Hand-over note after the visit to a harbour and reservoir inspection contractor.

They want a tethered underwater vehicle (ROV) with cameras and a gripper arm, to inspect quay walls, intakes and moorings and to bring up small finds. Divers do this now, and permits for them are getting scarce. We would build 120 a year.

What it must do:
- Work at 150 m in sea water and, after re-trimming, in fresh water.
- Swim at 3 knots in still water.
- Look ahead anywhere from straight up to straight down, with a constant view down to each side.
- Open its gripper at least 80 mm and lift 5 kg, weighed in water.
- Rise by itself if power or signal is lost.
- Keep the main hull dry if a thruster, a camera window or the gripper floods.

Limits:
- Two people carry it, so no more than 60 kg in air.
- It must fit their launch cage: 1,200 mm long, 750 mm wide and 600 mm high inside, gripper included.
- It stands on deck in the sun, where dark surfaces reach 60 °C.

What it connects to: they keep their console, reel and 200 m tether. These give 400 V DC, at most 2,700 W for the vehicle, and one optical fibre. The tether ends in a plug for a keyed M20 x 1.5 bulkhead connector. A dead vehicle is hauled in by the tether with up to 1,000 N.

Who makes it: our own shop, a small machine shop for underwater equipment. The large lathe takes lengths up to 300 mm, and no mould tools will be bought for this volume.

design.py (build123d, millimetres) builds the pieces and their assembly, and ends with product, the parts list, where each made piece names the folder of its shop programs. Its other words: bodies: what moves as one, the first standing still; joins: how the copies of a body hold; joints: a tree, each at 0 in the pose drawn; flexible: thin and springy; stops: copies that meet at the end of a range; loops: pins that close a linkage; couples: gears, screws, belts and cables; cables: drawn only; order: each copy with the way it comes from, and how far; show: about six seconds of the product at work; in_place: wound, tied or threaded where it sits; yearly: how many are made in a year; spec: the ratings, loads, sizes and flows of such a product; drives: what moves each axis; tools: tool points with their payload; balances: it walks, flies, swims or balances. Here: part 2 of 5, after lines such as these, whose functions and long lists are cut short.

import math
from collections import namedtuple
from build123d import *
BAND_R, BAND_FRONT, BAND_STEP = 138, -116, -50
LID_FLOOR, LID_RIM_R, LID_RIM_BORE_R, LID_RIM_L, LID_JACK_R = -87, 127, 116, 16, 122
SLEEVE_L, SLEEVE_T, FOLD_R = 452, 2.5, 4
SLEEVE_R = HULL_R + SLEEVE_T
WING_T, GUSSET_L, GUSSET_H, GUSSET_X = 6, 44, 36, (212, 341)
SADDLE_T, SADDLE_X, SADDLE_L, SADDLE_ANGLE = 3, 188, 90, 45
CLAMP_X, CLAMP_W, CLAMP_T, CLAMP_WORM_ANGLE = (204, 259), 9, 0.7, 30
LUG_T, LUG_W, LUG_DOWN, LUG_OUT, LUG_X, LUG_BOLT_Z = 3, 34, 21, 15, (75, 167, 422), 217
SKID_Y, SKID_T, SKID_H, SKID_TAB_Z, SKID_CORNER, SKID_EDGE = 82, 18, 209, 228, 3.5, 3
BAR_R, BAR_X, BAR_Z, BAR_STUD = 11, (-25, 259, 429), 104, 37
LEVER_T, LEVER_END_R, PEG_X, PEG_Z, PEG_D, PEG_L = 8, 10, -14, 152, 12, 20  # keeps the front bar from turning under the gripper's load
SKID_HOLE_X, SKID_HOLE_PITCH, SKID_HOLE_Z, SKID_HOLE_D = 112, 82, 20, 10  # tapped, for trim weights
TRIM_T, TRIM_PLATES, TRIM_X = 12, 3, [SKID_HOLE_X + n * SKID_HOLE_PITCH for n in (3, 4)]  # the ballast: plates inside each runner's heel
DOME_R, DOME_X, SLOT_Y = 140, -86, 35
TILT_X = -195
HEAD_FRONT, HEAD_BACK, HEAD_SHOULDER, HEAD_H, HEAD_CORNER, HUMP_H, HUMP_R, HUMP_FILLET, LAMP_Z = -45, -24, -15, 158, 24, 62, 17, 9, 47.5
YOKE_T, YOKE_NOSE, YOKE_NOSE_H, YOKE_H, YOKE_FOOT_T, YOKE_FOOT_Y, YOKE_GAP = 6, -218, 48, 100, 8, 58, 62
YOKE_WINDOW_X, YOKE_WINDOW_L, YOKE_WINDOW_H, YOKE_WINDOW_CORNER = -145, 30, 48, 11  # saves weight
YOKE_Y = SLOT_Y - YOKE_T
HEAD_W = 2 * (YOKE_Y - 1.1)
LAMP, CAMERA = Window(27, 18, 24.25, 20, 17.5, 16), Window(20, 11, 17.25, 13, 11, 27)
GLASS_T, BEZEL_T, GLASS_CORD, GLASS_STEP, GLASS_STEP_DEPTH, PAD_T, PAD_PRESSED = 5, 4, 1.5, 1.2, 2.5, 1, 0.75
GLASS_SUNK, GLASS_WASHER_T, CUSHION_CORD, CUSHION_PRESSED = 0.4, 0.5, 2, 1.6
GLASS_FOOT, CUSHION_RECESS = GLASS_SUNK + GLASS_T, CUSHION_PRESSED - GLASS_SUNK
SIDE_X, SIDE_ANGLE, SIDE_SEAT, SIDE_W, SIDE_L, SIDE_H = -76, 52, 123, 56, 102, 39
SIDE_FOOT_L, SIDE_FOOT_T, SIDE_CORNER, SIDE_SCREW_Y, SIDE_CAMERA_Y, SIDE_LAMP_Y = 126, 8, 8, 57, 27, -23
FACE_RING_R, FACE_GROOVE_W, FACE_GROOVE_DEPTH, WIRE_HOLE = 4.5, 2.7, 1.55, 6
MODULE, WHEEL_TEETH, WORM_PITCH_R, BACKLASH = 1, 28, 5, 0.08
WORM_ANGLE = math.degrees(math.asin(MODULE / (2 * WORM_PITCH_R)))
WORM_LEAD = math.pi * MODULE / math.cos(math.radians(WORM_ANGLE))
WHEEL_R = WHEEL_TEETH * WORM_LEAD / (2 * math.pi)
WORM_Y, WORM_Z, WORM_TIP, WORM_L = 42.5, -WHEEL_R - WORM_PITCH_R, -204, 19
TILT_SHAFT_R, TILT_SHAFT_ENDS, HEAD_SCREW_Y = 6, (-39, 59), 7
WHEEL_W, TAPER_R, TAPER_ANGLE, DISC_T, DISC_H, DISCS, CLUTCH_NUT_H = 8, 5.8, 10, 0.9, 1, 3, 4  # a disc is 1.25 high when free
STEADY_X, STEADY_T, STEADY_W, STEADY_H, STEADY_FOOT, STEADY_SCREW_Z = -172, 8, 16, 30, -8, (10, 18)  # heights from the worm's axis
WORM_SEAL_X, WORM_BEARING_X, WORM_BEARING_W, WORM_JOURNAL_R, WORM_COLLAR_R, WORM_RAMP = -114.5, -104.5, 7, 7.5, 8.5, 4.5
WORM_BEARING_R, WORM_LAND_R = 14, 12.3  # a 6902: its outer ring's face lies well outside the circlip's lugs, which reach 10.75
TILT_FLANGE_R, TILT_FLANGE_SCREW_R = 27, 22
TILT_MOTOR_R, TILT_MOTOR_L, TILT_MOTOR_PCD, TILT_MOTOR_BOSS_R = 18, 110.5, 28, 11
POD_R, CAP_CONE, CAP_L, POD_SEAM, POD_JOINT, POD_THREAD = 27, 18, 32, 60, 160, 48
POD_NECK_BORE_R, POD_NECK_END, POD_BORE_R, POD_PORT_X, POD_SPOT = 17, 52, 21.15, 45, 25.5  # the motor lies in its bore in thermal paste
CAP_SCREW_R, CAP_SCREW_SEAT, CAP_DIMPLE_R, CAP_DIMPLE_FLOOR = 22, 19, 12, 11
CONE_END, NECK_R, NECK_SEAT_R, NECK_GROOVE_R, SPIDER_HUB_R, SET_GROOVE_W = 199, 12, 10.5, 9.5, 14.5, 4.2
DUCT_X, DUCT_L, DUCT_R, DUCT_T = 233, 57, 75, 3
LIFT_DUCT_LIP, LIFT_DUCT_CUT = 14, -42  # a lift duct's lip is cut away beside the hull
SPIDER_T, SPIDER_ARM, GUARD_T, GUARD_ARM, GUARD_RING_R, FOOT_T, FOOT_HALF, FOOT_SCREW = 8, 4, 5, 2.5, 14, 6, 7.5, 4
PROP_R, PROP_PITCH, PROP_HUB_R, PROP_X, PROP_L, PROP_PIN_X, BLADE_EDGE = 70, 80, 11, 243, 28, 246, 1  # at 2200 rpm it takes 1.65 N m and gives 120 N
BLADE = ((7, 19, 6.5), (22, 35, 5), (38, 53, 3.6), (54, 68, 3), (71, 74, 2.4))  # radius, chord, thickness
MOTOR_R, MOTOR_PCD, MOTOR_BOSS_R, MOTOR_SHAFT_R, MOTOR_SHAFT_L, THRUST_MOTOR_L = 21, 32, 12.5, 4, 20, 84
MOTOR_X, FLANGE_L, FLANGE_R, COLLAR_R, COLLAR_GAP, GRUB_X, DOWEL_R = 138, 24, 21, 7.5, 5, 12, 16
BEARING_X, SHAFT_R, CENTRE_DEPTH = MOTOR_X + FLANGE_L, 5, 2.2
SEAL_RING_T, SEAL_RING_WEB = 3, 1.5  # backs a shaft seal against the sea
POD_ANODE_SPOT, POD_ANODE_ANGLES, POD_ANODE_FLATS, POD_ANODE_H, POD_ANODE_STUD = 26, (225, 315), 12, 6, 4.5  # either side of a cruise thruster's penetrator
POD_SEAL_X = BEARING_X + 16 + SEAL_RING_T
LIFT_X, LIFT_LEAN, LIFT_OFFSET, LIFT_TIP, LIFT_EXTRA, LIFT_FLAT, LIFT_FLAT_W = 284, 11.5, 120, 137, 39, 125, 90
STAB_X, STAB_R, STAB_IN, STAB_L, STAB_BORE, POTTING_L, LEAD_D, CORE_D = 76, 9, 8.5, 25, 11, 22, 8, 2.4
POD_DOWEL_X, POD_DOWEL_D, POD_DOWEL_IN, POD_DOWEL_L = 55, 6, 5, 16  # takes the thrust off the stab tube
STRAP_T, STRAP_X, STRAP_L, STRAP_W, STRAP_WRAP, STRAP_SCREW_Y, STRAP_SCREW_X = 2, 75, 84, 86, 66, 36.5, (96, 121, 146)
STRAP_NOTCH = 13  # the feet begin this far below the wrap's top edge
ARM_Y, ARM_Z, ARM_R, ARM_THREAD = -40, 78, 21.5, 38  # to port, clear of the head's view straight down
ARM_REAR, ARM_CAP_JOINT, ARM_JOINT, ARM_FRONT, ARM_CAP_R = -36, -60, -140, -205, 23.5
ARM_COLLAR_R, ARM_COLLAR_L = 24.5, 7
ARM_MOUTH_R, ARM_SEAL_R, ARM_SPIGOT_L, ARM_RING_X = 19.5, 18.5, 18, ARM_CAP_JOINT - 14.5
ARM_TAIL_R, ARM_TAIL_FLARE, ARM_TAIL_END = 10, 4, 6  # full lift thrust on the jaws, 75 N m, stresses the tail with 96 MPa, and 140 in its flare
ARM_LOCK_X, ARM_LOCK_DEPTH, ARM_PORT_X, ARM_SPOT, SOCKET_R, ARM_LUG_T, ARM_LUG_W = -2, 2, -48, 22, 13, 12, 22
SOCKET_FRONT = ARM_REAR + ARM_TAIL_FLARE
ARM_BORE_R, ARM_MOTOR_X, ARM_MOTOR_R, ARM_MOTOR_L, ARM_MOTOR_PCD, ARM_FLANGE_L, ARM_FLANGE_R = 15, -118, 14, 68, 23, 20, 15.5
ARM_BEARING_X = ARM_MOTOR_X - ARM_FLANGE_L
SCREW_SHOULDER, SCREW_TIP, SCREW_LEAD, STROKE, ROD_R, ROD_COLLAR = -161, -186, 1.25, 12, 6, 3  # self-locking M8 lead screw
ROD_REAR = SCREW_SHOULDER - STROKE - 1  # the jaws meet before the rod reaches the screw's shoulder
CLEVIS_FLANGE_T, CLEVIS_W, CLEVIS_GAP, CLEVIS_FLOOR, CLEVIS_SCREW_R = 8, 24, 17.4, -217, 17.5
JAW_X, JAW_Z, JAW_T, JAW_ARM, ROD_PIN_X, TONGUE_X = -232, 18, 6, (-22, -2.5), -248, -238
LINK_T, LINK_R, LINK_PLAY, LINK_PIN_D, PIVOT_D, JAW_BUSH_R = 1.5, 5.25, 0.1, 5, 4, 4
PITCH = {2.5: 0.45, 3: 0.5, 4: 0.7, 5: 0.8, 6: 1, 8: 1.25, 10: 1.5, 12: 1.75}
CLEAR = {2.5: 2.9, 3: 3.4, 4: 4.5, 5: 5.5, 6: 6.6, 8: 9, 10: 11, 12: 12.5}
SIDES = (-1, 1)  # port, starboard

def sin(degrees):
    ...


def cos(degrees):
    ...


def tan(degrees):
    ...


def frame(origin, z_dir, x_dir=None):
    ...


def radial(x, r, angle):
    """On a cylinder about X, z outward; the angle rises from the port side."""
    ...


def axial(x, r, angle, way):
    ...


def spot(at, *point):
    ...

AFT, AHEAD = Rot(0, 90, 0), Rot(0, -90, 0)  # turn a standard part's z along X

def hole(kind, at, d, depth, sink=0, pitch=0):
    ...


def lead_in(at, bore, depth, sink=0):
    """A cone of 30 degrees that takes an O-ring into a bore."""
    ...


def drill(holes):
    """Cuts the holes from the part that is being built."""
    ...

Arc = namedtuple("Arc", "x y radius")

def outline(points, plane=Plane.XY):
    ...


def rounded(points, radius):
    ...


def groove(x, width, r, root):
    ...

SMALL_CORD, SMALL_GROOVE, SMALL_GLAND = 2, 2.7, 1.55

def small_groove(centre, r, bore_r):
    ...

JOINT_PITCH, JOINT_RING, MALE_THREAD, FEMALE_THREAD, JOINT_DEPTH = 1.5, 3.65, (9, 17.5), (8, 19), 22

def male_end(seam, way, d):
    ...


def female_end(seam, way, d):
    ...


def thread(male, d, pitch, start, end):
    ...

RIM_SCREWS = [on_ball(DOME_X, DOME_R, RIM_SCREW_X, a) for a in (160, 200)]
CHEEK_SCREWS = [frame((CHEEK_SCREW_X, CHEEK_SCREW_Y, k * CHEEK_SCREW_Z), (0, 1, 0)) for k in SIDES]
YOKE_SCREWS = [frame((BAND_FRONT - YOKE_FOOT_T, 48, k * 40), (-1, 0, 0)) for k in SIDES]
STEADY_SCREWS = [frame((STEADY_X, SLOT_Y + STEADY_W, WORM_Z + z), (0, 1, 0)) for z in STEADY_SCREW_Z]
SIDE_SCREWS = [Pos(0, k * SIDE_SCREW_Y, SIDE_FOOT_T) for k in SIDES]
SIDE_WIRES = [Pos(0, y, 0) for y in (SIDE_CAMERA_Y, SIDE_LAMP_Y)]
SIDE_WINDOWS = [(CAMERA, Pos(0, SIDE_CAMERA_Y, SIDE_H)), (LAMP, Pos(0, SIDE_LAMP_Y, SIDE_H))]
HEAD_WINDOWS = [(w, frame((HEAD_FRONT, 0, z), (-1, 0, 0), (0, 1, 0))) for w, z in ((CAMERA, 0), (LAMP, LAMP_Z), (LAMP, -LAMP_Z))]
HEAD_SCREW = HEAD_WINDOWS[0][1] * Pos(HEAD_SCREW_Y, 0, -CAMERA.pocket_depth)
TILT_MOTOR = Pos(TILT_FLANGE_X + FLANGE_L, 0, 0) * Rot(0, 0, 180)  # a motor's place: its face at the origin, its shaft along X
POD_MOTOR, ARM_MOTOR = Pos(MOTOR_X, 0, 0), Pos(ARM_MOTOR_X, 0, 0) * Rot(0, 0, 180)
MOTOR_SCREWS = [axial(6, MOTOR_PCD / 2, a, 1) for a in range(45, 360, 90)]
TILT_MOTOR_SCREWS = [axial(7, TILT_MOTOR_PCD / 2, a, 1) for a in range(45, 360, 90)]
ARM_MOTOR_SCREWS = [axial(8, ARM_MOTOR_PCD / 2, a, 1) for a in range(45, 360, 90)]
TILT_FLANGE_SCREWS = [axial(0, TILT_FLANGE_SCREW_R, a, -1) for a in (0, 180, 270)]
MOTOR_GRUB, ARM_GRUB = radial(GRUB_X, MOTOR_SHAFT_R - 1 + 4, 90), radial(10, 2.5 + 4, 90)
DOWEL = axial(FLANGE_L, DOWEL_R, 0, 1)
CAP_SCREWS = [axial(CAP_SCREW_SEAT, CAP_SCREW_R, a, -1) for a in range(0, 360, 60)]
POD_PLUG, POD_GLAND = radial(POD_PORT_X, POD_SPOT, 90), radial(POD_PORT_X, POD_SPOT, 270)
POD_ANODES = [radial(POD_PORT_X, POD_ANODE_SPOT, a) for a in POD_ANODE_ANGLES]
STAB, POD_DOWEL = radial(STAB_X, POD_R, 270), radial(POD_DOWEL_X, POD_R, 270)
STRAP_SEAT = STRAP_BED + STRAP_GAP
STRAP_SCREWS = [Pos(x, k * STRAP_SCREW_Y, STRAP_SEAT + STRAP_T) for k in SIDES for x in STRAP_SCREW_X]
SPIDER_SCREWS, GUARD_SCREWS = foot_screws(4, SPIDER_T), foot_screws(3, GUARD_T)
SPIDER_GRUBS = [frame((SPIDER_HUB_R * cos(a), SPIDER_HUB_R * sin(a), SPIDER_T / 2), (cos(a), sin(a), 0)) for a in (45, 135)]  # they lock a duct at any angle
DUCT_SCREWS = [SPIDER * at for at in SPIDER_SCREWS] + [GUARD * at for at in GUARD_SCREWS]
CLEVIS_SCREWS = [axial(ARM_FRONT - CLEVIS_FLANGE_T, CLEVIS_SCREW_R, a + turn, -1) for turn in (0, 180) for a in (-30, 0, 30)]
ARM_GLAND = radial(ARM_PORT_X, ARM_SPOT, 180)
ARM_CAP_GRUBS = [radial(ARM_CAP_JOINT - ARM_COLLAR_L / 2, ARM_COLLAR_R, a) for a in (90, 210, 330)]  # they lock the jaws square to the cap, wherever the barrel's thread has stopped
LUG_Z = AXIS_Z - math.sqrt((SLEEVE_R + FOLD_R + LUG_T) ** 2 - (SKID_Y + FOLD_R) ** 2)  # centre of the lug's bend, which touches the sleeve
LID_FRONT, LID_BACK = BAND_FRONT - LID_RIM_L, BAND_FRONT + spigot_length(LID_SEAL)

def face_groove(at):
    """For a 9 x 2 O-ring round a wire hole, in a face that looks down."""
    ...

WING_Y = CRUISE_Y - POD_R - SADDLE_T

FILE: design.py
WING = [(SADDLE_X + 8, SLEEVE_R), (LIFT_X - 34, SLEEVE_R), (LIFT_X - 34, 166), Arc(LIFT_X - 22, 178, 12), (LIFT_X + 22, 178), Arc(LIFT_X + 34, 166, 12), (LIFT_X + 34, SLEEVE_R),
        (LIFT_X + 86, SLEEVE_R), (LIFT_X + 54, 200), (SADDLE_X + SADDLE_L, WING_Y), (SADDLE_X, WING_Y)]


def make_wing():
    with BuildPart() as part:
        with BuildSketch():
            add(outline(WING))
            with Locations(*[(x, WING_Y) for x in CLAMP_X]):  # ways for the clamp bands
                Rectangle(CLAMP_W + 3, 10, mode=Mode.SUBTRACT)
        extrude(amount=WING_T)
    return part.part


def make_gusset():
    def on_sleeve(z):
        return math.sqrt(SLEEVE_R**2 - z**2), z

    foot, top = on_sleeve(WING_T / 2), on_sleeve(GUSSET_H)
    with BuildPart() as part:
        extrude(outline([foot, (foot[0] + GUSSET_L, foot[1]), (foot[0] + GUSSET_L, foot[1] + 3), (top[0] + 3, top[1] + 1), top, Arc(SLEEVE_R * cos(8), SLEEVE_R * sin(8), SLEEVE_R)]), WING_T, (0, 0, 1))
    return part.part


def make_saddle():
    section = Rot(-SADDLE_ANGLE, 0, 0) * outline([(0, POD_R), (SADDLE_L, POD_R), (SADDLE_L, POD_R + SADDLE_T), (0, POD_R + SADDLE_T)])
    with BuildPart() as part:
        revolve(section, Axis.X, 2 * SADDLE_ANGLE)
    return part.part


LUG_R = FOLD_R + LUG_T
LUG = [(-LUG_R, -LUG_DOWN), (-LUG_R, 0), Arc(0, LUG_R, LUG_R), (LUG_OUT, LUG_R), (LUG_OUT, FOLD_R), (0, FOLD_R), Arc(-FOLD_R, 0, -FOLD_R), (-FOLD_R, -LUG_DOWN)]


def make_skid_lug():
    with BuildPart() as part:
        extrude(outline(LUG, Plane.YZ), LUG_W / 2, both=True)
        drill([hole("flat", frame((0, 0, LUG_BOLT_Z - LUG_Z), (0, 1, 0)), CLEAR[6], LUG_R + 1)])
    return part.part


STRAP_OUT = POD_R + STRAP_T
STRAP_SLOPE = (STRAP_OUT * cos(STRAP_WRAP) - STRAP_T * (1 - cos(STRAP_WRAP)) - STRAP_SEAT - STRAP_T) / sin(STRAP_WRAP)
STRAP_FOOT = STRAP_OUT * sin(STRAP_WRAP) + STRAP_SLOPE * cos(STRAP_WRAP) + STRAP_T * sin(STRAP_WRAP)


def make_strap():
    def wrap(r, k, slope=0):
        return k * (r * sin(STRAP_WRAP) + slope * cos(STRAP_WRAP)), r * cos(STRAP_WRAP) - slope * sin(STRAP_WRAP)

    low, high, edge = STRAP_SEAT, STRAP_SEAT + STRAP_T, STRAP_W / 2
    section = [(-edge, low), (-edge, high), (-STRAP_FOOT, high), Arc(*wrap(STRAP_OUT, -1, STRAP_SLOPE), -STRAP_T), wrap(STRAP_OUT, -1), Arc(*wrap(STRAP_OUT, 1), STRAP_OUT),
               wrap(STRAP_OUT, 1, STRAP_SLOPE), Arc(STRAP_FOOT, high, -STRAP_T), (edge, high), (edge, low), (STRAP_FOOT, low), Arc(*wrap(POD_R, 1, STRAP_SLOPE), 2 * STRAP_T),
               wrap(POD_R, 1), Arc(*wrap(POD_R, -1), -POD_R), wrap(POD_R, -1, STRAP_SLOPE), Arc(-STRAP_FOOT, low, 2 * STRAP_T)]
    tongue = [wrap(STRAP_OUT, -1, STRAP_SLOPE), *section[4:7], wrap(POD_R, 1, STRAP_SLOPE), *section[12:15]]
    with BuildPart() as part:
        extrude(outline(section, Plane.YZ.offset(STRAP_X + STRAP_NOTCH)), STRAP_L - STRAP_NOTCH, (1, 0, 0))
        extrude(outline(tongue, Plane.YZ.offset(STRAP_X)), STRAP_NOTCH, (1, 0, 0))
        drill([hole("flat", at, CLEAR[5], STRAP_T) for at in STRAP_SCREWS])
    return part.part


# ======== Skids
def skid_tab(x):
    return [(x - LUG_W / 2, SKID_H), (x - LUG_W / 2, SKID_TAB_Z), (x + LUG_W / 2, SKID_TAB_Z), (x + LUG_W / 2, SKID_H)]


SKID = [(112, 0), (40, 26), (-10, 60), Arc(-32, 154, 74), Arc(36, 205, 140), *skid_tab(LUG_X[0]), *skid_tab(LUG_X[1]), (212, SKID_H), (218, 180), Arc(238, 165, -22),
        (330, 165), Arc(350, 180, -22), (356, SKID_H), *skid_tab(LUG_X[2]), (462, 206), Arc(544, 158, 125), Arc(545, 65, 78), (518, 34), (462, 0)]
SKID_WINDOWS = [[(7, 152), (-18, 126), (-4, 112), (-4, 84), (54, 46)], [(26, 184), (90, 184), (72, 72), (63, 72), (18, 166)], [(83, 37), (190, 37), (118, 184), (106, 184)],
                [(135, 185), (202, 185), (214, 160), (204, 68), (195, 68)], [(228, 149), (252, 146), (252, 124), (241, 114), (241, 94), (262, 80), (276, 37), (214, 37)],
                [(277, 138), (312, 143), (348, 153), (374, 180), (392, 180), (379, 37), (348, 37), (346, 52), (290, 52)], [(410, 170), (403, 116), (428, 124)],
                [(399, 86), (444, 84), (468, 37), (395, 37)], [(426, 178), (482, 174), (499, 56), (487, 48), (452, 112)], [(500, 160), (526, 137), (538, 105), (530, 76), (514, 64)]]
SKID_HOLES = [*((x, BAR_Z, CLEAR[12]) for x in BAR_X), *((x, LUG_BOLT_Z, CLEAR[6]) for x in LUG_X)]
SKID_TAPS = [hole("tap", Pos(SKID_HOLE_X + n * SKID_HOLE_PITCH, SKID_HOLE_Z, SKID_T), SKID_HOLE_D, SKID_T + 3.5) for n in range(5)]
PEG_HOLE = hole("drill", frame((PEG_X, PEG_Z, 0), (0, 0, -1)), PEG_D, PEG_L - LEVER_T + 0.5)


def skid_plate():
    with BuildSketch() as plate:
        add(rounded(SKID, SKID_CORNER))
        for window in SKID_WINDOWS:
            add(rounded(window, SKID_CORNER), mode=Mode.SUBTRACT)
    return plate.sketch


def make_skid():
    with BuildPart() as part:
        extrude(skid_plate(), SKID_T, (0, 0, 1))
        fillet(part.faces().filter_by(Plane.XY).edges(), SKID_EDGE)
        drill([*(hole("flat", Pos(x, z, SKID_T), d, SKID_T) for x, z, d in SKID_HOLES), *SKID_TAPS, PEG_HOLE])
    return part.part


TRIM, TRIM_CORNER = [(346, 10), (461, 4), (516, 37), (531, 54), (504, 54), (474, 31.5), (346, 30)], 3  # within the skid's outline, and heaviest aft, where the trim needs it
TRIM_HOLES = [hole("drill", Pos(x, SKID_HOLE_Z, TRIM_T), CLEAR[SKID_HOLE_D], TRIM_T + 1) for x in TRIM_X]


def make_trim_weight():
    plate = rounded(TRIM, TRIM_CORNER)
    with BuildPart() as part:
        extrude(plate, TRIM_T, (0, 0, 1))
        drill(TRIM_HOLES)
    return part.part


BAR_END = SKID_Y + BAR_STUD
CROSS_BAR = [(-BAR_END, 0), (-BAR_END, 6, 1.2), (-SKID_Y, 6), (-SKID_Y, BAR_R, 0.5), (SKID_Y, BAR_R, 0.5), (SKID_Y, 6), (BAR_END, 6, 1.2), (BAR_END, 0)]
BAR_THREADS = [thread(True, 12, PITCH[12], k * BAR_END, k * (SKID_Y + SKID_T - 2)) for k in SIDES]


def make_cross_bar():
    with BuildPart() as part:
        revolve(outline(CROSS_BAR), Axis.X)
    return part.part


LEVER_L = math.hypot(PEG_X - BAR_X[0], PEG_Z - BAR_Z)
LEVER_HOLE = hole("ream", Pos(LEVER_L, 0, LEVER_T), PEG_D, LEVER_T + 1)


def make_bar_lever():
    with BuildPart() as part:
        with BuildSketch():
            add(outline([(5, -BAR_R), (LEVER_L, -LEVER_END_R), Arc(LEVER_L + LEVER_END_R, 0, -LEVER_END_R), Arc(LEVER_L, LEVER_END_R, -LEVER_END_R), (5, BAR_R)]))
            Circle(BAR_R, mode=Mode.SUBTRACT)
        extrude(amount=LEVER_T, dir=(0, 0, 1))
        drill([LEVER_HOLE])
    return part.part


def make_gripper_lug():
    front, foot = SOCKET_FRONT + 1 - BAR_X[0], ARM_Z + SOCKET_R - BAR_Z
    with BuildPart() as part:
        with BuildSketch():
            add(outline([(front, foot), (front + ARM_LUG_W, foot), (front + ARM_LUG_W, foot + 3), (BAR_R - 3, 0), (front, 0)]))
            Circle(BAR_R, mode=Mode.SUBTRACT)
        extrude(amount=ARM_LUG_T)
    return part.part


SOCKET = [(SOCKET_FRONT, ARM_TAIL_R, 0.8), (SOCKET_FRONT, SOCKET_R, 0.5), (ARM_TAIL_END + 2, SOCKET_R, 2), (ARM_TAIL_END + 2, ARM_TAIL_R)]
SOCKET_HOLES = [hole("tap", radial(ARM_LOCK_X, SOCKET_R, 90), 5, 7.5)]


def make_gripper_socket():
    with BuildPart() as part:
        revolve(outline(SOCKET), Axis.X)
        drill(SOCKET_HOLES)
    return part.part


# ======== Nose
CHEEK_RECESS_R, CHEEK_RECESS_X = LID_RIM_R + 0.2, LID_FRONT - 0.2
CHEEK_POCKETS = [(48, TILT_X - 17.5, 17.5, 17.4), (56, WORM_TIP - 2.5, 35, 8), (66, TILT_X - 10, 10, 9.9)]  # wheel, worm, cable and clutch: floor, front, half height, corner
CHEEK_HOLES = [h for at in CHEEK_SCREWS for h in (hole("flat", at, 6, 15, -15), hole("drill", at, CLEAR[3], 16))]
CHEEK_RIM_HOLES = [hole("drill", at, CLEAR[4], 13) for at in RIM_SCREWS]


def cheek_pocket(front, half, corner):
    """Seen along y; it runs out at the cheek's back."""
    return rounded([(front, -half), (front, half), (BAND_FRONT + 30, half), (BAND_FRONT + 30, -half)], corner)


FOAM_SKIN, FOAM_STEP, FOAM_STEPS, FOAM_CORNER = 4, 8, 6, 8.5  # the cheeks are floats: hollowed in steps, and poured full of foam
FOAM_FLOORS = [CHEEK_RECESS_X - (n + 1) * FOAM_STEP for n in range(FOAM_STEPS)]


def foam_section(floor):
    """Seen along x; it passes round the ways for worm and cable."""
    radius, wall, ways_y, ways_z = math.sqrt((DOME_R - FOAM_SKIN) ** 2 - (floor - DOME_X) ** 2), SLOT_Y + FOAM_SKIN, CHEEK_POCKETS[2][0] + 2, CHEEK_POCKETS[1][2] + 2
    tip = math.sqrt(radius**2 - wall**2)
    return Plane.YZ.offset(floor) * rounded([(wall, -tip), Arc(wall, tip, -radius), (wall, ways_z), (ways_y, ways_z), (ways_y, -ways_z), (wall, -ways_z)], FOAM_CORNER)


def make_float():
    sections = [foam_section(floor) for floor in FOAM_FLOORS]
    with BuildPart() as part:
        for section in sections:
            extrude(section, FOAM_STEP, (1, 0, 0))
    return part.part


def make_cheek():
    pockets = [(Plane.XZ.offset(-SLOT_Y) * cheek_pocket(*shape), floor - SLOT_Y) for floor, *shape in CHEEK_POCKETS]
    rim, foam = math.sqrt(DOME_R**2 - SLOT_Y**2), make_float()
    with BuildPart() as part:
        revolve(outline([(DOME_X, SLOT_Y), (DOME_X - rim, SLOT_Y), Arc(DOME_X, DOME_R, DOME_R)]), Axis((DOME_X, 0, 0), (0, 1, 0)), 360)
        split(bisect_by=Plane.YZ.offset(BAND_FRONT), keep=Keep.BOTTOM)
        with BuildSketch(Plane.YZ.offset(CHEEK_RECESS_X)):
            Circle(CHEEK_RECESS_R)
        extrude(amount=DOME_R, mode=Mode.SUBTRACT)
        for pocket, depth in pockets:
            extrude(pocket, depth, (0, 1, 0), mode=Mode.SUBTRACT)
        add(foam, mode=Mode.SUBTRACT)
        drill([*CHEEK_HOLES, *CHEEK_RIM_HOLES])
    return part.part


YOKE_SIDE = [(YOKE_NOSE, -YOKE_NOSE_H / 2), (YOKE_NOSE, YOKE_NOSE_H / 2), (BAND_FRONT - 20, YOKE_H / 2), (BAND_FRONT, YOKE_H / 2), (BAND_FRONT, -YOKE_H / 2), (BAND_FRONT - 20, -YOKE_H / 2)]
YOKE_SIDE_HOLES = [hole("ream", frame((TILT_X, SLOT_Y, 0), (0, 1, 0)), 14, YOKE_T + 1), *(hole("tap", at, 3, YOKE_T + 1.2, at.position.Y - SLOT_Y) for at in [*CHEEK_SCREWS, *STEADY_SCREWS])]
YOKE_FOOT_HOLES = [hole("drill", at * Pos(0, 0, -YOKE_FOOT_T) * Rot(180, 0, 0), CLEAR[5], YOKE_FOOT_T + 1) for at in YOKE_SCREWS]


def make_yoke():
    with BuildPart() as part:
        extrude(outline(YOKE_SIDE, Plane.XZ.offset(-YOKE_Y)), YOKE_T, (0, 1, 0))
        with Locations(*[(BAND_FRONT, SLOT_Y, k * (YOKE_H + YOKE_GAP) / 4) for k in SIDES]):
            Box(YOKE_FOOT_T, YOKE_FOOT_Y - SLOT_Y, (YOKE_H - YOKE_GAP) / 2, align=(Align.MAX, Align.MIN, Align.CENTER))
        with BuildSketch(Plane.XZ.offset(-SLOT_Y)):
            with Locations((YOKE_WINDOW_X, 0)):
                RectangleRounded(YOKE_WINDOW_L, YOKE_WINDOW_H, YOKE_WINDOW_CORNER)
        extrude(amount=YOKE_T, mode=Mode.SUBTRACT)
        drill([*YOKE_SIDE_HOLES, *YOKE_FOOT_HOLES])
    return part.part


def bezel_screws(w):
    return [Pos(w.screw_r * cos(a), w.screw_r * sin(a), BEZEL_T) for a in range(0, 360, 60)]


def window_seats(w):
    """Diameter and depth of the O-ring's step, the glass's seat and the pocket behind it."""
    return [(2 * (w.glass_r + GLASS_STEP), GLASS_STEP_DEPTH), (2 * w.glass_r + 0.2, GLASS_FOOT + GLASS_WASHER_T), (2 * w.pocket_r, w.pocket_depth)]


def window_holes(windows):
    return [hole("tap", at * s, 2.5, 5.5, BEZEL_T) for w, at in windows for s in bezel_screws(w)]


def cut_windows(windows):
    drill([hole("flat", at, d, depth) for w, at in windows for d, depth in window_seats(w)])
    drill(window_holes(windows))


HUMP_SLOPE = math.degrees(math.atan2(HUMP_H / 2, -HEAD_SHOULDER) - math.asin(HUMP_R / math.hypot(HUMP_H / 2, HEAD_SHOULDER)))
HUMP_TANGENT = (HUMP_R * sin(HUMP_SLOPE), HUMP_R * cos(HUMP_SLOPE))
HEAD_SIDE = [(HEAD_SHOULDER, -HUMP_H / 2), (HEAD_BACK, -HEAD_H / 2), (HEAD_FRONT, -HEAD_H / 2), (HEAD_FRONT, HEAD_H / 2), (HEAD_BACK, HEAD_H / 2), (HEAD_SHOULDER, HUMP_H / 2),
             HUMP_TANGENT, Arc(HUMP_TANGENT[0], -HUMP_TANGENT[1], HUMP_R)]
HEAD_FLANKS = [frame((0, k * HEAD_W / 2, 0), (0, k, 0)) for k in SIDES]
HEAD_BORE = hole("ream", HEAD_FLANKS[1], 2 * TILT_SHAFT_R, HEAD_W + 1)
HEAD_RING_D, HEAD_RING_DEPTH = 2 * (TILT_SHAFT_R + SMALL_GLAND), 3
HEAD_RING_SEATS = [[hole("flat", at, HEAD_RING_D, HEAD_RING_DEPTH), lead_in(at, HEAD_RING_D, 0.8)] for at in HEAD_FLANKS]  # the rings go in after the shaft, and the bushes keep them
HEAD_POCKET_HOLES = [hole("drill", at, d, -HEAD_FRONT - CAMERA.pocket_depth - 3) for at, d in ((HEAD_WINDOWS[0][1] * Pos(0, 0, -CAMERA.pocket_depth), WIRE_HOLE), (HEAD_SCREW, 4.1))]
LAMP_WAYS = [frame((HEAD_FRONT + 12, 0, k * (LAMP_Z - LAMP.pocket_r)), (-cos(62), 0, k * sin(62))) for k in SIDES]  # for the lamps' leads
HEAD_JIG_HOLES = [hole("drill", at, 4, 26, -2) for at in LAMP_WAYS]


def head_side():
    with BuildSketch() as side:
        add(outline(HEAD_SIDE))
        fillet(side.vertices().group_by(Axis.X)[2], HUMP_FILLET)
    return side.sketch


def make_head():
    side = Plane.XZ * head_side()
    with BuildPart() as part:
        extrude(side, HEAD_W / 2, both=True)
        with BuildSketch(Plane.YZ.offset(HEAD_FRONT)):
            RectangleRounded(HEAD_W, HEAD_H, HEAD_CORNER)
        extrude(amount=HUMP_R - HEAD_FRONT + 1, mode=Mode.INTERSECT)
        chamfer(part.edges().group_by(Axis.X)[0], 0.8)
        cut_windows(HEAD_WINDOWS)
        drill([HEAD_BORE, *HEAD_RING_SEATS[0], *HEAD_RING_SEATS[1], *HEAD_POCKET_HOLES, *HEAD_JIG_HOLES])
    return part.part


SIDE_HOLES = [*(hole("drill", at, WIRE_HOLE, SIDE_H - w.pocket_depth + 1, w.pocket_depth) for w, at in SIDE_WINDOWS),
              *(hole("drill", at, CLEAR[5], SIDE_FOOT_T + 1) for at in SIDE_SCREWS)]


def make_side_pod():
    with BuildPart() as part:
        with BuildSketch():
            RectangleRounded(SIDE_W, SIDE_FOOT_L, 2)
        extrude(amount=SIDE_FOOT_T)
        with BuildSketch():
            RectangleRounded(SIDE_W, SIDE_L, SIDE_CORNER)
        extrude(amount=SIDE_H)
        chamfer(part.edges().group_by(Axis.Z)[-1], 0.8)
        cut_windows(SIDE_WINDOWS)
        for at in SIDE_WIRES:
            extrude(face_groove(at), FACE_GROOVE_DEPTH, mode=Mode.SUBTRACT)
        drill(SIDE_HOLES)
    return part.part


def bezel_profile(w):
    return [(CUSHION_RECESS, w.clear_r), (CUSHION_RECESS, w.glass_r), (0, w.glass_r), (0, w.bezel_r), (BEZEL_T, w.bezel_r, 0.4), (BEZEL_T, w.clear_r, 1.5)]


def bezel_holes(w):
    return [hole("drill", AFT * at, CLEAR[2.5] - 0.2, BEZEL_T + 1) for at in bezel_screws(w)]


def bezel(w):
    with BuildPart() as part:
        revolve(outline(bezel_profile(w)), Axis.X)
        drill(bezel_holes(w))
    return part.part


def make_lamp_bezel():
    return bezel(LAMP)


def make_camera_bezel():
    return bezel(CAMERA)


def glass_washer(w):
    with BuildPart() as part:
        with BuildSketch():
            Circle(w.glass_r)
            Circle(w.pocket_r + 0.1, mode=Mode.SUBTRACT)
        extrude(amount=GLASS_WASHER_T)
    return part.part


def make_lamp_washer():
    return glass_washer(LAMP)


def make_camera_washer():
    return glass_washer(CAMERA)


# ======== Tilt drive
def taper_r(y):
    """From the wheel's inner face."""
    return TAPER_R - y * tan(TAPER_ANGLE)


TILT_JOURNAL_R, WHEEL_Y = TILT_SHAFT_R - 0.02, WORM_Y - WHEEL_W / 2
TAPER_START, TAPER_END = WHEEL_Y - 0.5, WHEEL_Y + WHEEL_W - 1
TILT_SHAFT = [(TILT_SHAFT_ENDS[0], 0), (TILT_SHAFT_ENDS[0], TILT_JOURNAL_R, 0.8), (TAPER_START, TILT_JOURNAL_R), *((y, taper_r(y - WHEEL_Y)) for y in (TAPER_START, TAPER_END)),
              *groove(TAPER_END, 2, 4, 3.1)[1:], (TILT_SHAFT_ENDS[1], 4, 0.8), (TILT_SHAFT_ENDS[1], 0)]
CLUTCH_THREAD = thread(True, 8, PITCH[8], TILT_SHAFT_ENDS[1], TAPER_END + 2)
TILT_SHAFT_BORE = hole("drill", frame((TILT_SHAFT_ENDS[0], 0, 0), (-1, 0, 0)), 6.5, 2 - TILT_SHAFT_ENDS[0])
TILT_SHAFT_HOLES = [hole("drill", radial(0, TILT_SHAFT_R, 270), 5.5, TILT_SHAFT_R), hole("tap", radial(HEAD_SCREW_Y, TILT_SHAFT_R, 270), 4, 2 * TILT_SHAFT_R + 1.5)]


def make_tilt_shaft():
    with BuildPart() as part:
        revolve(outline(TILT_SHAFT), Axis.X)
        drill([TILT_SHAFT_BORE, *TILT_SHAFT_HOLES])
    return part.part


def coupling_end(flange_l, collar_r, journal_r, seat_l, clip_r):
    """A driven shaft from the motor's face on: collar, bearing seat (k5) and circlip groove."""
    seat = flange_l + seat_l
    return [(COLLAR_GAP, 0), (COLLAR_GAP, collar_r, 0.5), (flange_l, collar_r), (flange_l, journal_r + 0.003), (seat, journal_r + 0.003), (seat, clip_r), (seat + 1.1, clip_r), (seat + 1.1, journal_r - 0.02)]


def centre_hole(end, way=1):
    return [(end, CENTRE_DEPTH * tan(30)), (end - way * CENTRE_DEPTH, 0)]


def coupling_holes(shaft_r, shaft_l, grub, collar_r):
    return [hole("ream", frame((COLLAR_GAP, 0, 0), (-1, 0, 0)), 2 * shaft_r + 0.02, shaft_l - COLLAR_GAP + 0.2), hole("tap", radial(grub.position.X, collar_r, 90), 4, collar_r - shaft_r + 2.2)]


WORM_END = spot(TILT_MOTOR, 0, 0, 0).X - WORM_TIP
WORM_TIP_R, WORM_ROOT_R = TILT_SHAFT_R - 0.02, WORM_PITCH_R - 1.25 * MODULE
WORM_TRACK_END = spot(TILT_MOTOR, 0, 0, 0).X - BAND_FRONT  # the thread passes clear through the seal, and a ramp lifts the lip onto its track
WORM_SHAFT = [*coupling_end(FLANGE_L, WORM_COLLAR_R, WORM_JOURNAL_R, 2 * WORM_BEARING_W, 7.15), (WORM_TRACK_END, WORM_JOURNAL_R - 0.02), (WORM_TRACK_END + WORM_RAMP, WORM_TIP_R),
              *groove(WORM_END - WORM_L - 6, 6, WORM_TIP_R, WORM_ROOT_R - 0.1), (WORM_END, WORM_TIP_R, 1), *centre_hole(WORM_END)]
WORM_HOLES = coupling_holes(MOTOR_SHAFT_R, MOTOR_SHAFT_L, MOTOR_GRUB, WORM_COLLAR_R)
FLANK = tan(20)
WORM_ROOT_W = WORM_LEAD / 2 - 2.5 * MODULE * FLANK
WORM_GAP_X = WORM_END + WORM_TIP - TILT_X  # a gap of the thread faces the wheel here


def make_worm():
    depth = WORM_TIP_R + 0.3 - WORM_ROOT_R
    section = Face(Wire.make_polygon([(r, 0, k * half) for r, half, k in ((WORM_ROOT_R, WORM_ROOT_W / 2, -1), (WORM_ROOT_R, WORM_ROOT_W / 2, 1),
                                      (WORM_ROOT_R + depth, WORM_ROOT_W / 2 + depth * FLANK, 1), (WORM_ROOT_R + depth, WORM_ROOT_W / 2 + depth * FLANK, -1))]))
    turn = Solid.sweep(section, Edge.make_helix(WORM_LEAD, WORM_LEAD, WORM_PITCH_R), is_frenet=True)
    turns = [frame((WORM_GAP_X + n * WORM_LEAD, 0, 0), (1, 0, 0), (0, 0, 1)) * turn for n in range(-4, 4)]
    with BuildPart() as part:
        revolve(outline(WORM_SHAFT), Axis.X)
        for gap in turns:
            add(gap, mode=Mode.SUBTRACT)
        drill(WORM_HOLES)
    return part.part


WHEEL_BLANK = [(0, taper_r(0)), (0, WHEEL_R + MODULE), (WHEEL_W, WHEEL_R + MODULE), (WHEEL_W, taper_r(WHEEL_W))]
WHEEL_TWIST = math.degrees(WHEEL_W * tan(WORM_ANGLE) / WHEEL_R)

def make_worm_wheel():
    pressure = math.atan(FLANK / cos(WORM_ANGLE))
    base, root, tip = WHEEL_R * math.cos(pressure), WHEEL_R - 1.25 * MODULE, WHEEL_R + MODULE

    def flank(r, side, centre):
        roll = math.acos(min(base / r, 1))
        half = (WORM_LEAD / 2 - BACKLASH) / (2 * WHEEL_R) + math.tan(pressure) - pressure - math.tan(roll) + roll
        angle = centre + side * math.degrees(half)
        return r * cos(angle), r * sin(angle)

    with BuildSketch() as teeth:
        with BuildLine():
            for n in range(WHEEL_TEETH):
                centre = 360 * n / WHEEL_TEETH - WHEEL_TWIST / 2
                for side in SIDES:
                    Line(flank(root, side, centre), flank(base, side, centre))
                    ThreePointArc(*[flank(r, side, centre) for r in (base, WHEEL_R, tip)])
                Line(flank(tip, -1, centre), flank(tip, 1, centre))
                Line(flank(root, 1, centre), flank(root, -1, centre + 360 / WHEEL_TEETH))
        make_face()
    with BuildPart() as part:
        add(Solid.extrude_linear_with_rotation(teeth.face(), (0, 0, 0), (0, 0, WHEEL_W), WHEEL_TWIST))
        Cone(taper_r(0), taper_r(WHEEL_W), WHEEL_W, align=(Align.CENTER, Align.CENTER, Align.MIN), mode=Mode.SUBTRACT)
    return part.part


STEADY = Pos(STEADY_X, WORM_Y, WORM_Z)
STEADY_HOLES = [hole("ream", frame((STEADY_T / 2, 0, 0), (1, 0, 0)), 2 * TILT_SHAFT_R + 0.1, STEADY_T + 1), *(hole("drill", STEADY.inverse() * at, CLEAR[3], STEADY_W + 1) for at in STEADY_SCREWS)]


def make_worm_steady():  # bears the worm close to its thread
    with BuildPart() as part:
        with Locations((0, SLOT_Y - WORM_Y, STEADY_FOOT)):
            Box(STEADY_T, STEADY_W, STEADY_H, align=(Align.CENTER, Align.MIN, Align.MIN))
        drill(STEADY_HOLES)
    return part.part


def seal_ring_profile(shaft_r, seat_r, recess_r):
    """Stands on a bearing's outer ring; the circlip's lugs turn in its recess."""
    return [(0, recess_r), (0, seat_r - 0.05), (SEAL_RING_T, seat_r - 0.05), (SEAL_RING_T, shaft_r + 0.5), (SEAL_RING_T - SEAL_RING_WEB, shaft_r + 0.5), (SEAL_RING_T - SEAL_RING_WEB, recess_r)]


WORM_SEAL_RING, POD_SEAL_RING = seal_ring_profile(WORM_JOURNAL_R, WORM_BEARING_R, WORM_LAND_R), seal_ring_profile(SHAFT_R, 13, 10)


def make_worm_seal_ring():
    with BuildPart() as part:
        revolve(outline(WORM_SEAL_RING), Axis.X)
    return part.part


def make_seal_ring():
    with BuildPart() as part:
        revolve(outline(POD_SEAL_RING), Axis.X)
    return part.part


def flange_holes(screws, size, length):
    seat = screws[0].position.X
    return [h for at in screws for h in (hole("flat", at, 2 * size, length - seat, seat - length), hole("drill", at, CLEAR[size], seat + 1))]


TILT_FLANGE = [(0, TILT_MOTOR_BOSS_R + 0.03, 0.3), (0, TILT_FLANGE_R, 0.5), (FLANGE_L, TILT_FLANGE_R, 0.4), (FLANGE_L, WORM_LAND_R), (FLANGE_L - 1, WORM_LAND_R), (FLANGE_L - 1, 9.5),
               (3, 9.5), (3, TILT_MOTOR_BOSS_R + 0.03)]
TILT_FLANGE_HOLES = [*flange_holes(TILT_MOTOR_SCREWS, 3, FLANGE_L), *(hole("drill", at * Pos(0, 0, -FLANGE_L) * Rot(180, 0, 0), CLEAR[4], FLANGE_L + 1) for at in TILT_FLANGE_SCREWS)]
TILT_FLANGE_ACCESS = hole("drill", radial(GRUB_X, TILT_FLANGE_R, 90), 5, TILT_FLANGE_R - 8)


def make_tilt_flange():
    with BuildPart() as part:
        revolve(outline(TILT_FLANGE), Axis.X)
        drill([*TILT_FLANGE_HOLES, TILT_FLANGE_ACCESS])
    return part.part


# ======== Thrusters
CAP_SPIGOT, CAP_RING_X, CAP_ROOM_R, CAP_ROOM_FLOOR = 6.5, CAP_L + 3, 12.5, 18  # room for the plug between motor and lead
POD_CAP = [(0, 0), (0, 2), (CAP_CONE, POD_R), (CAP_L, POD_R, 0.5), (CAP_L, POD_NECK_BORE_R - 0.05), *groove(CAP_RING_X - 1.35, 2.7, POD_NECK_BORE_R - 0.05, POD_NECK_BORE_R - 1.6),
           (CAP_L + CAP_SPIGOT, POD_NECK_BORE_R - 0.05, 0.6), (CAP_L + CAP_SPIGOT, CAP_ROOM_R), (CAP_ROOM_FLOOR, CAP_ROOM_R), (CAP_ROOM_FLOOR, 0)]
POD_CAP_HOLES = [*(h for at in CAP_SCREWS for h in (hole("flat", at, 6, CAP_SCREW_SEAT, -CAP_SCREW_SEAT), hole("drill", at, CLEAR[3], CAP_L - CAP_SCREW_SEAT + 1))),
                 *(hole("flat", axial(0, CAP_DIMPLE_R, a, -1), 3, CAP_DIMPLE_FLOOR) for a in (45, 225))]


def make_pod_cap():
    with BuildPart() as part:
        revolve(outline(POD_CAP), Axis.X)
        drill(POD_CAP_HOLES)
    return part.part


def tube_profile(extra):
    return [(CAP_L, POD_NECK_BORE_R, 0.8), (CAP_L, POD_R, 0.5), *groove(POD_SEAM, 0.9, POD_R, POD_R - 0.4), (POD_JOINT + extra, POD_R, 0.4),
            *female_end(POD_JOINT + extra, -1, POD_THREAD), (MOTOR_X + extra, POD_BORE_R, 0.5), (POD_NECK_END + extra, POD_BORE_R), (POD_NECK_END + extra, POD_NECK_BORE_R)]


TUBE_END_HOLES = [hole("tap", at, 3, 8, CAP_L - CAP_SCREW_SEAT) for at in CAP_SCREWS]
PLUG_PORT = [hole("flat", POD_PLUG, 14, 2, -2), hole("tap", POD_PLUG, 8, 11.5, pitch=1)]
GLAND_PORT = [hole("flat", POD_GLAND, 17, 2, -2), hole("tap", POD_GLAND, 10, 11.5, pitch=1)]
ANODE_SEATS = [[hole("flat", at, 14, 1.5, -1.5), hole("tap", at, 3, POD_ANODE_STUD + 1)] for at in POD_ANODES]
STAB_PORT = [hole("drill", STAB, 12, 13), hole("ream", POD_DOWEL, POD_DOWEL_D, POD_DOWEL_IN)]
STAB_SEATS = [hole("flat", STAB, 2 * STAB_R, STAB_IN), lead_in(STAB, 2 * STAB_R, 3)]


def pod_tube(extra, port):
    with BuildPart() as part:
        revolve(outline(tube_profile(extra)), Axis.X)
        drill([*TUBE_END_HOLES, *PLUG_PORT, *port])
    return part.part


def make_cruise_tube():
    return pod_tube(0, [*GLAND_PORT, *ANODE_SEATS[0], *ANODE_SEATS[1]])


def make_lift_tube():
    return pod_tube(LIFT_EXTRA, [*STAB_PORT, *STAB_SEATS])


STAB_RINGS = (3, 14.5, 20.5)  # one in the thruster, two in the hull
STAB_TUBE = [(0, STAB_BORE / 2), (0, STAB_R - 0.05, 0.5), *(p for x in STAB_RINGS for p in small_groove(x, STAB_R - 0.05, STAB_R)), (STAB_L, STAB_R - 0.05, 0.5),
             (STAB_L, LEAD_D / 2 + 0.25), (POTTING_L, LEAD_D / 2 + 0.25), (POTTING_L, STAB_BORE / 2)]


def make_stab_tube():  # a lift thruster's lead is potted in it, so that a flooded thruster leaves the hull dry
    with BuildPart() as part:
        revolve(outline(STAB_TUBE), Axis.X)
    return part.part


NECK_END = DUCT_X + SPIDER_T
POD_CONE = [(POD_JOINT - MALE_THREAD[1], FLANGE_R, 0.5), *male_end(POD_JOINT, -1, POD_THREAD)[::-1], (POD_JOINT, POD_R, 0.4), (POD_JOINT + 3, POD_R), (CONE_END, NECK_R), (DUCT_X, NECK_R),
            (DUCT_X, NECK_SEAT_R - 0.02), *groove(DUCT_X + (SPIDER_T - SET_GROOVE_W) / 2, SET_GROOVE_W, NECK_SEAT_R - 0.02, NECK_GROOVE_R), (NECK_END, NECK_SEAT_R - 0.02, 0.5),
            (NECK_END, 6, 0.3), (POD_SEAL_X + 7, 6), (POD_SEAL_X + 7, 11), (POD_SEAL_X, 11, 0.5),
            (POD_SEAL_X, 13), (BEARING_X, 13, 0.5), (BEARING_X, FLANGE_R)]  # seats: spider, bush 10 x 12, seal 10 x 22 x 7, ring and two 6000
CONE_HOLES = [hole("ream", POD_MOTOR * DOWEL * Rot(180, 0, 0), 3, 4)]


def make_pod_cone():
    with BuildPart() as part:
        revolve(outline(POD_CONE), Axis.X)
        drill(CONE_HOLES)
    return part.part


MOTOR_FLANGE = [(0, MOTOR_BOSS_R + 0.03, 0.3), (0, 22.9, 0.4), (4, 22.9), (4, FLANGE_R - 0.02), (FLANGE_L, FLANGE_R - 0.02, 0.5), (FLANGE_L, 9), (3, 9), (3, MOTOR_BOSS_R + 0.03)]
MOTOR_FLANGE_HOLES = [*flange_holes(MOTOR_SCREWS, 4, FLANGE_L), hole("drill", DOWEL, 3.1, 5)]
MOTOR_FLANGE_ACCESS = hole("drill", radial(GRUB_X, FLANGE_R, 90), 5, FLANGE_R - 8)


def make_motor_flange():
    with BuildPart() as part:
        revolve(outline(MOTOR_FLANGE), Axis.X)
        drill([*MOTOR_FLANGE_HOLES, MOTOR_FLANGE_ACCESS])
    return part.part


PROP_SHOULDER, PROP_SHAFT_END = PROP_X + PROP_L - 4 - MOTOR_X, PROP_X + PROP_L + 11 - MOTOR_X
PROP_SHAFT = [*coupling_end(FLANGE_L, COLLAR_R, SHAFT_R, 16, 4.8), (PROP_SHOULDER, SHAFT_R - 0.02, 0.8), (PROP_SHOULDER, 3), (PROP_SHAFT_END, 3, 0.7), *centre_hole(PROP_SHAFT_END)]
PROP_THREAD = thread(True, 6, PITCH[6], PROP_SHAFT_END, PROP_SHOULDER + 2)
PROP_SHAFT_HOLES = [*coupling_holes(MOTOR_SHAFT_R, MOTOR_SHAFT_L, MOTOR_GRUB, COLLAR_R), hole("ream", radial(PROP_PIN_X - MOTOR_X, SHAFT_R, 90), 3, 2 * SHAFT_R + 1)]


def make_propeller_shaft():
    with BuildPart() as part:
        revolve(outline(PROP_SHAFT), Axis.X)
        drill(PROP_SHAFT_HOLES)
    return part.part


def propeller():
    def section(r, chord, thickness):
        x, y, rise = chord / 2, BLADE_EDGE / 2, (thickness - BLADE_EDGE) / 2
        radius, angle = (x**2 + rise**2) / (2 * rise), 90 - min(math.degrees(math.atan(PROP_PITCH / (2 * math.pi * r))), 55)
        return Pos(0, 0, r) * Rot(0, 0, -angle) * outline([(-x, y), Arc(x, y, radius), (x, -y), Arc(-x, -y, radius)])

    sections = [section(*station) for station in BLADE]
    with BuildPart() as blade:
        loft(sections)
        Cylinder(PROP_R, 2 * PROP_L, rotation=(0, 90, 0), mode=Mode.INTERSECT)
    with BuildPart() as part:
        revolve(outline([(0, 0), (0, PROP_HUB_R, 0.5), (PROP_L, PROP_HUB_R, 2), (PROP_L, 0)]), Axis.X)
        with Locations(*[Pos(PROP_L / 2 + 1, 0, 0) * Rot(a, 0, 0) for a in (30, 150, 270)]):
            add(blade.part)
        drill([hole("flat", AHEAD, 2 * SHAFT_R + 0.2, PROP_L - 3.5), hole("flat", AHEAD, CLEAR[6], PROP_L)])
        Box(2 * (PROP_PIN_X - PROP_X + 1.5), 3.3, 19, mode=Mode.SUBTRACT)  # slot for the drive pin
    return part.part


def make_right_propeller():
    return propeller()


def make_left_propeller():
    with BuildPart() as part:
        add(propeller())
        mirror(about=Plane.XZ, mode=Mode.REPLACE)
    return part.part


def duct_profile(lip):
    return [(DUCT_X - lip, DUCT_R - DUCT_T, 0.6), (DUCT_X - lip, DUCT_R, 0.8), (DUCT_X + DUCT_L, DUCT_R, 0.8), (DUCT_X + DUCT_L, DUCT_R - DUCT_T, 0.3)]


DUCT_HOLES = [hole("drill", at, CLEAR[2.5], DUCT_T + 1) for at in DUCT_SCREWS]


def make_cruise_duct():
    with BuildPart() as part:
        revolve(outline(duct_profile(0)), Axis.X)
        drill(DUCT_HOLES)
    return part.part


def make_lift_duct():
    with BuildPart() as part:
        revolve(outline(duct_profile(LIFT_DUCT_LIP)), Axis.X)
        with Locations((DUCT_X, 0, LIFT_DUCT_CUT)):
            Box(LIFT_DUCT_LIP, 2 * DUCT_R, DUCT_R, align=(Align.MAX, Align.CENTER, Align.MAX), mode=Mode.SUBTRACT)
        drill(DUCT_HOLES)
    return part.part


FOOT_R = DUCT_R - DUCT_T - 0.05


def spokes(arms, width, hub_r):
    """A hub with arms that end in feet on the duct's wall."""
    def foot(r, k):
        return r * cos(FOOT_HALF), k * r * sin(FOOT_HALF)

    pad = outline([foot(FOOT_R - FOOT_T, -1), foot(FOOT_R, -1), Arc(*foot(FOOT_R, 1), -FOOT_R), foot(FOOT_R - FOOT_T, 1)])
    with BuildSketch() as star:
        Circle(hub_r)
        with PolarLocations(0, arms):
            Rectangle(FOOT_R - 1, width, align=(Align.MIN, Align.CENTER))
            add(pad)
    return star.sketch


def foot_holes(screws):
    return [hole("tap", at, 2.5, FOOT_T + 1.5, DUCT_R - FOOT_R) for at in screws]


SPIDER_HOLES = [*foot_holes(SPIDER_SCREWS), *(hole("tap", at, 4, SPIDER_HUB_R - NECK_SEAT_R + 2) for at in SPIDER_GRUBS)]


def make_spider():
    with BuildPart() as part:
        extrude(spokes(4, SPIDER_ARM, SPIDER_HUB_R), SPIDER_T, (0, 0, 1))
        Cylinder(NECK_SEAT_R, 2 * SPIDER_T, mode=Mode.SUBTRACT)
        drill(SPIDER_HOLES)
    return part.part


def make_guard():
    with BuildPart() as part:
        extrude(spokes(3, GUARD_ARM, GUARD_RING_R), GUARD_T, (0, 0, 1))
        Cylinder(GUARD_RING_R - GUARD_ARM, 2 * GUARD_T, mode=Mode.SUBTRACT)
        drill(foot_holes(GUARD_SCREWS))
    return part.part


# ======== Gripper
ARM_CAP_NOSE, ARM_CAP_STEP = ARM_CAP_JOINT - ARM_SPIGOT_L, ARM_CAP_JOINT - ARM_COLLAR_L - 0.5
ARM_CAP = [(ARM_CAP_NOSE, ARM_BORE_R, 0.5), (ARM_CAP_NOSE, ARM_SEAL_R - 0.05, 0.6), *small_groove(ARM_RING_X, ARM_SEAL_R - 0.05, ARM_SEAL_R), (ARM_CAP_STEP, ARM_SEAL_R - 0.05), (ARM_CAP_STEP, ARM_MOUTH_R - 0.05),
           *groove(ARM_CAP_JOINT - (ARM_COLLAR_L + SET_GROOVE_W) / 2, SET_GROOVE_W, ARM_MOUTH_R - 0.05, ARM_SEAL_R), (ARM_CAP_JOINT, ARM_MOUTH_R - 0.05), (ARM_CAP_JOINT, ARM_CAP_R, 0.5), (ARM_REAR, ARM_CAP_R, 1.5),
           (ARM_REAR, ARM_TAIL_R - 0.05 + ARM_TAIL_FLARE), Arc(SOCKET_FRONT, ARM_TAIL_R - 0.05, -ARM_TAIL_FLARE), (ARM_TAIL_END, ARM_TAIL_R - 0.05, 1), (ARM_TAIL_END, 0), (ARM_REAR - 5, 0), (ARM_REAR - 5, ARM_BORE_R)]
ARM_CAP_PORT = [hole("flat", ARM_GLAND, 17, 2, -2), hole("tap", ARM_GLAND, 10, 10, pitch=1)]
ARM_CAP_SEATS = [hole("flat", radial(ARM_LOCK_X, ARM_TAIL_R, a), 5.5, ARM_LOCK_DEPTH) for a in (90, 180)]  # the lock screw sets the jaws upright or level


def make_gripper_cap():
    with BuildPart() as part:
        revolve(outline(ARM_CAP), Axis.X)
        drill([*ARM_CAP_PORT, *ARM_CAP_SEATS])
    return part.part


ARM_TUBE = [(ARM_JOINT, ARM_R + 1.5, 0.6), (ARM_JOINT + 8, ARM_R + 1.5), (ARM_JOINT + 8, ARM_R), (ARM_CAP_JOINT - ARM_COLLAR_L, ARM_R), (ARM_CAP_JOINT - ARM_COLLAR_L, ARM_COLLAR_R), (ARM_CAP_JOINT, ARM_COLLAR_R, 1),
            (ARM_CAP_JOINT, ARM_MOUTH_R, 0.5), (ARM_CAP_STEP - 0.5, ARM_MOUTH_R), (ARM_CAP_STEP - 3.5, ARM_SEAL_R), (ARM_CAP_NOSE - 1, ARM_SEAL_R), (ARM_CAP_NOSE - 1, ARM_BORE_R),
            (ARM_MOTOR_X, ARM_BORE_R), *female_end(ARM_JOINT, 1, ARM_THREAD)[::-1]]
ARM_TUBE_HOLES = [hole("tap", at, 4, ARM_COLLAR_R - ARM_MOUTH_R + 2) for at in ARM_CAP_GRUBS]


def make_gripper_tube():
    with BuildPart() as part:
        revolve(outline(ARM_TUBE), Axis.X)
        drill(ARM_TUBE_HOLES)
    return part.part


BARREL_SHOULDER = ARM_JOINT - 0.2  # stays clear of the tube, so that the thread clamps the motor's flange
BARREL = [(ARM_FRONT, 10, 0.5), (ARM_FRONT, ARM_R + 1, 0.5), (ARM_FRONT + 5, ARM_R + 1), (ARM_FRONT + 5, ARM_R - 0.5), (BARREL_SHOULDER, ARM_R - 0.5),
          (BARREL_SHOULDER, ARM_THREAD / 2 + 0.45), *male_end(ARM_JOINT, 1, ARM_THREAD)[1:], (ARM_JOINT + MALE_THREAD[1], ARM_FLANGE_R, 0.5), (ARM_BEARING_X, ARM_FLANGE_R), (ARM_BEARING_X, 13, 0.5), (ARM_BEARING_X - 16, 13), (ARM_BEARING_X - 16, 10),
          (ROD_REAR - ROD_COLLAR, 10), (ROD_REAR - ROD_COLLAR, ROD_R), (ARM_FRONT + 6, ROD_R), (ARM_FRONT + 6, 10)]  # seats: two 7000, U-cup 12 x 20 x 5
BARREL_HOLES = [hole("tap", at, 3, 7, CLEVIS_FLANGE_T) for at in CLEVIS_SCREWS]


def make_gripper_barrel():
    with BuildPart() as part:
        revolve(outline(BARREL), Axis.X)
        drill(BARREL_HOLES)
    return part.part


ARM_FLANGE = [(0, 8.03, 0.3), (0, 17.9, 0.4), (4, 17.9), (4, ARM_FLANGE_R - 0.02), (ARM_FLANGE_L, ARM_FLANGE_R - 0.02, 0.5), (ARM_FLANGE_L, 8.03)]
ARM_FLANGE_HOLES = flange_holes(ARM_MOTOR_SCREWS, 2.5, ARM_FLANGE_L)
ARM_FLANGE_ACCESS = hole("drill", radial(ARM_GRUB.position.X, ARM_FLANGE_R, 90), 5, ARM_FLANGE_R - 7)


def make_gripper_flange():
    with BuildPart() as part:
        revolve(outline(ARM_FLANGE), Axis.X)
        drill([*ARM_FLANGE_HOLES, ARM_FLANGE_ACCESS])
    return part.part


SCREW_START, SCREW_END = ARM_MOTOR_X - SCREW_SHOULDER, ARM_MOTOR_X - SCREW_TIP
SCREW_NUT_X, SCREW_SEAT_R = ARM_FLANGE_L + 16, SHAFT_R + 0.005  # a thin nut clamps the two bearings on their seat (m5) against the collar
LEAD_SCREW = [(COLLAR_GAP, 0), (COLLAR_GAP, 7, 0.5), (ARM_FLANGE_L, 7), (ARM_FLANGE_L, SCREW_SEAT_R), *groove(SCREW_NUT_X - 1, 2, SCREW_SEAT_R, 4.3)[:3], (SCREW_NUT_X + 1, SHAFT_R),
              (SCREW_START, SHAFT_R, 0.6), *groove(SCREW_START, 4, 4, 2.9)[1:], (SCREW_END, 4, 1), (SCREW_END, 0)]
SCREW_THREADS = [thread(True, 8, SCREW_LEAD, SCREW_END, SCREW_START + 4), thread(True, 2 * SHAFT_R, 1, SCREW_START, SCREW_NUT_X + 1)]
LEAD_SCREW_HOLES = coupling_holes(3, 16, ARM_GRUB, 7)


def make_lead_screw():
    with BuildPart() as part:
        revolve(outline(LEAD_SCREW), Axis.X)
        drill(LEAD_SCREW_HOLES)
    return part.part


ROD_END = ROD_PIN_X - 6
PUSH_ROD = [*centre_hole(ROD_END, -1)[::-1], (ROD_END, 5, 1.2), (TONGUE_X + 10, 5), (TONGUE_X + 12, ROD_R - 0.02), (ROD_REAR - ROD_COLLAR, ROD_R - 0.02), (ROD_REAR - ROD_COLLAR, 8), (ROD_REAR, 8, 0.5), (ROD_REAR, 0)]
ROD_NUT = hole("tap", frame((ROD_REAR, 0, 0), (1, 0, 0)), 8, SCREW_SHOULDER - SCREW_TIP + 1, pitch=SCREW_LEAD)
ROD_EYE = hole("ream", frame((ROD_PIN_X, JAW_T / 2, 0), (0, 1, 0)), LINK_PIN_D, JAW_T + 1)


def make_push_rod():
    with BuildPart() as part:
        revolve(outline(PUSH_ROD), Axis.X)
        with Locations(*[(TONGUE_X, k * (JAW_T / 2 + ROD_R / 2), 0) for k in SIDES]):
            Box(TONGUE_X - ROD_END, ROD_R, 2 * ROD_R, align=(Align.MAX, Align.CENTER, Align.CENTER), mode=Mode.SUBTRACT)
        drill([ROD_NUT, ROD_EYE])
    return part.part


CLEVIS_X, CLEVIS_NOSE = ARM_FRONT - CLEVIS_FLANGE_T, -249
CLEVIS_BLANK = [(CLEVIS_NOSE, ROD_R + 0.25), (CLEVIS_NOSE, ARM_CAP_R + 1), (ARM_FRONT, ARM_CAP_R + 1, 0.5), (ARM_FRONT, ROD_R + 0.25)]
CLEVIS_CORNERS = [[(JAW_X - 3, k * 25), (CLEVIS_NOSE, k * 6), (CLEVIS_NOSE, k * 25)] for k in SIDES]
CLEVIS_HOLES = [hole("drill", at, CLEAR[3], CLEVIS_FLANGE_T + 1) for at in CLEVIS_SCREWS]
CLEVIS_PIVOTS = [hole("ream", frame((JAW_X, CLEVIS_W / 2, k * JAW_Z), (0, 1, 0)), PIVOT_D, CLEVIS_W + 1) for k in SIDES]
CLEVIS_NOTCH = hole("flat", frame((ROD_PIN_X, CLEVIS_W / 2, 0), (0, 1, 0)), 8.5, CLEVIS_W / 2)  # way in for the rod's pin
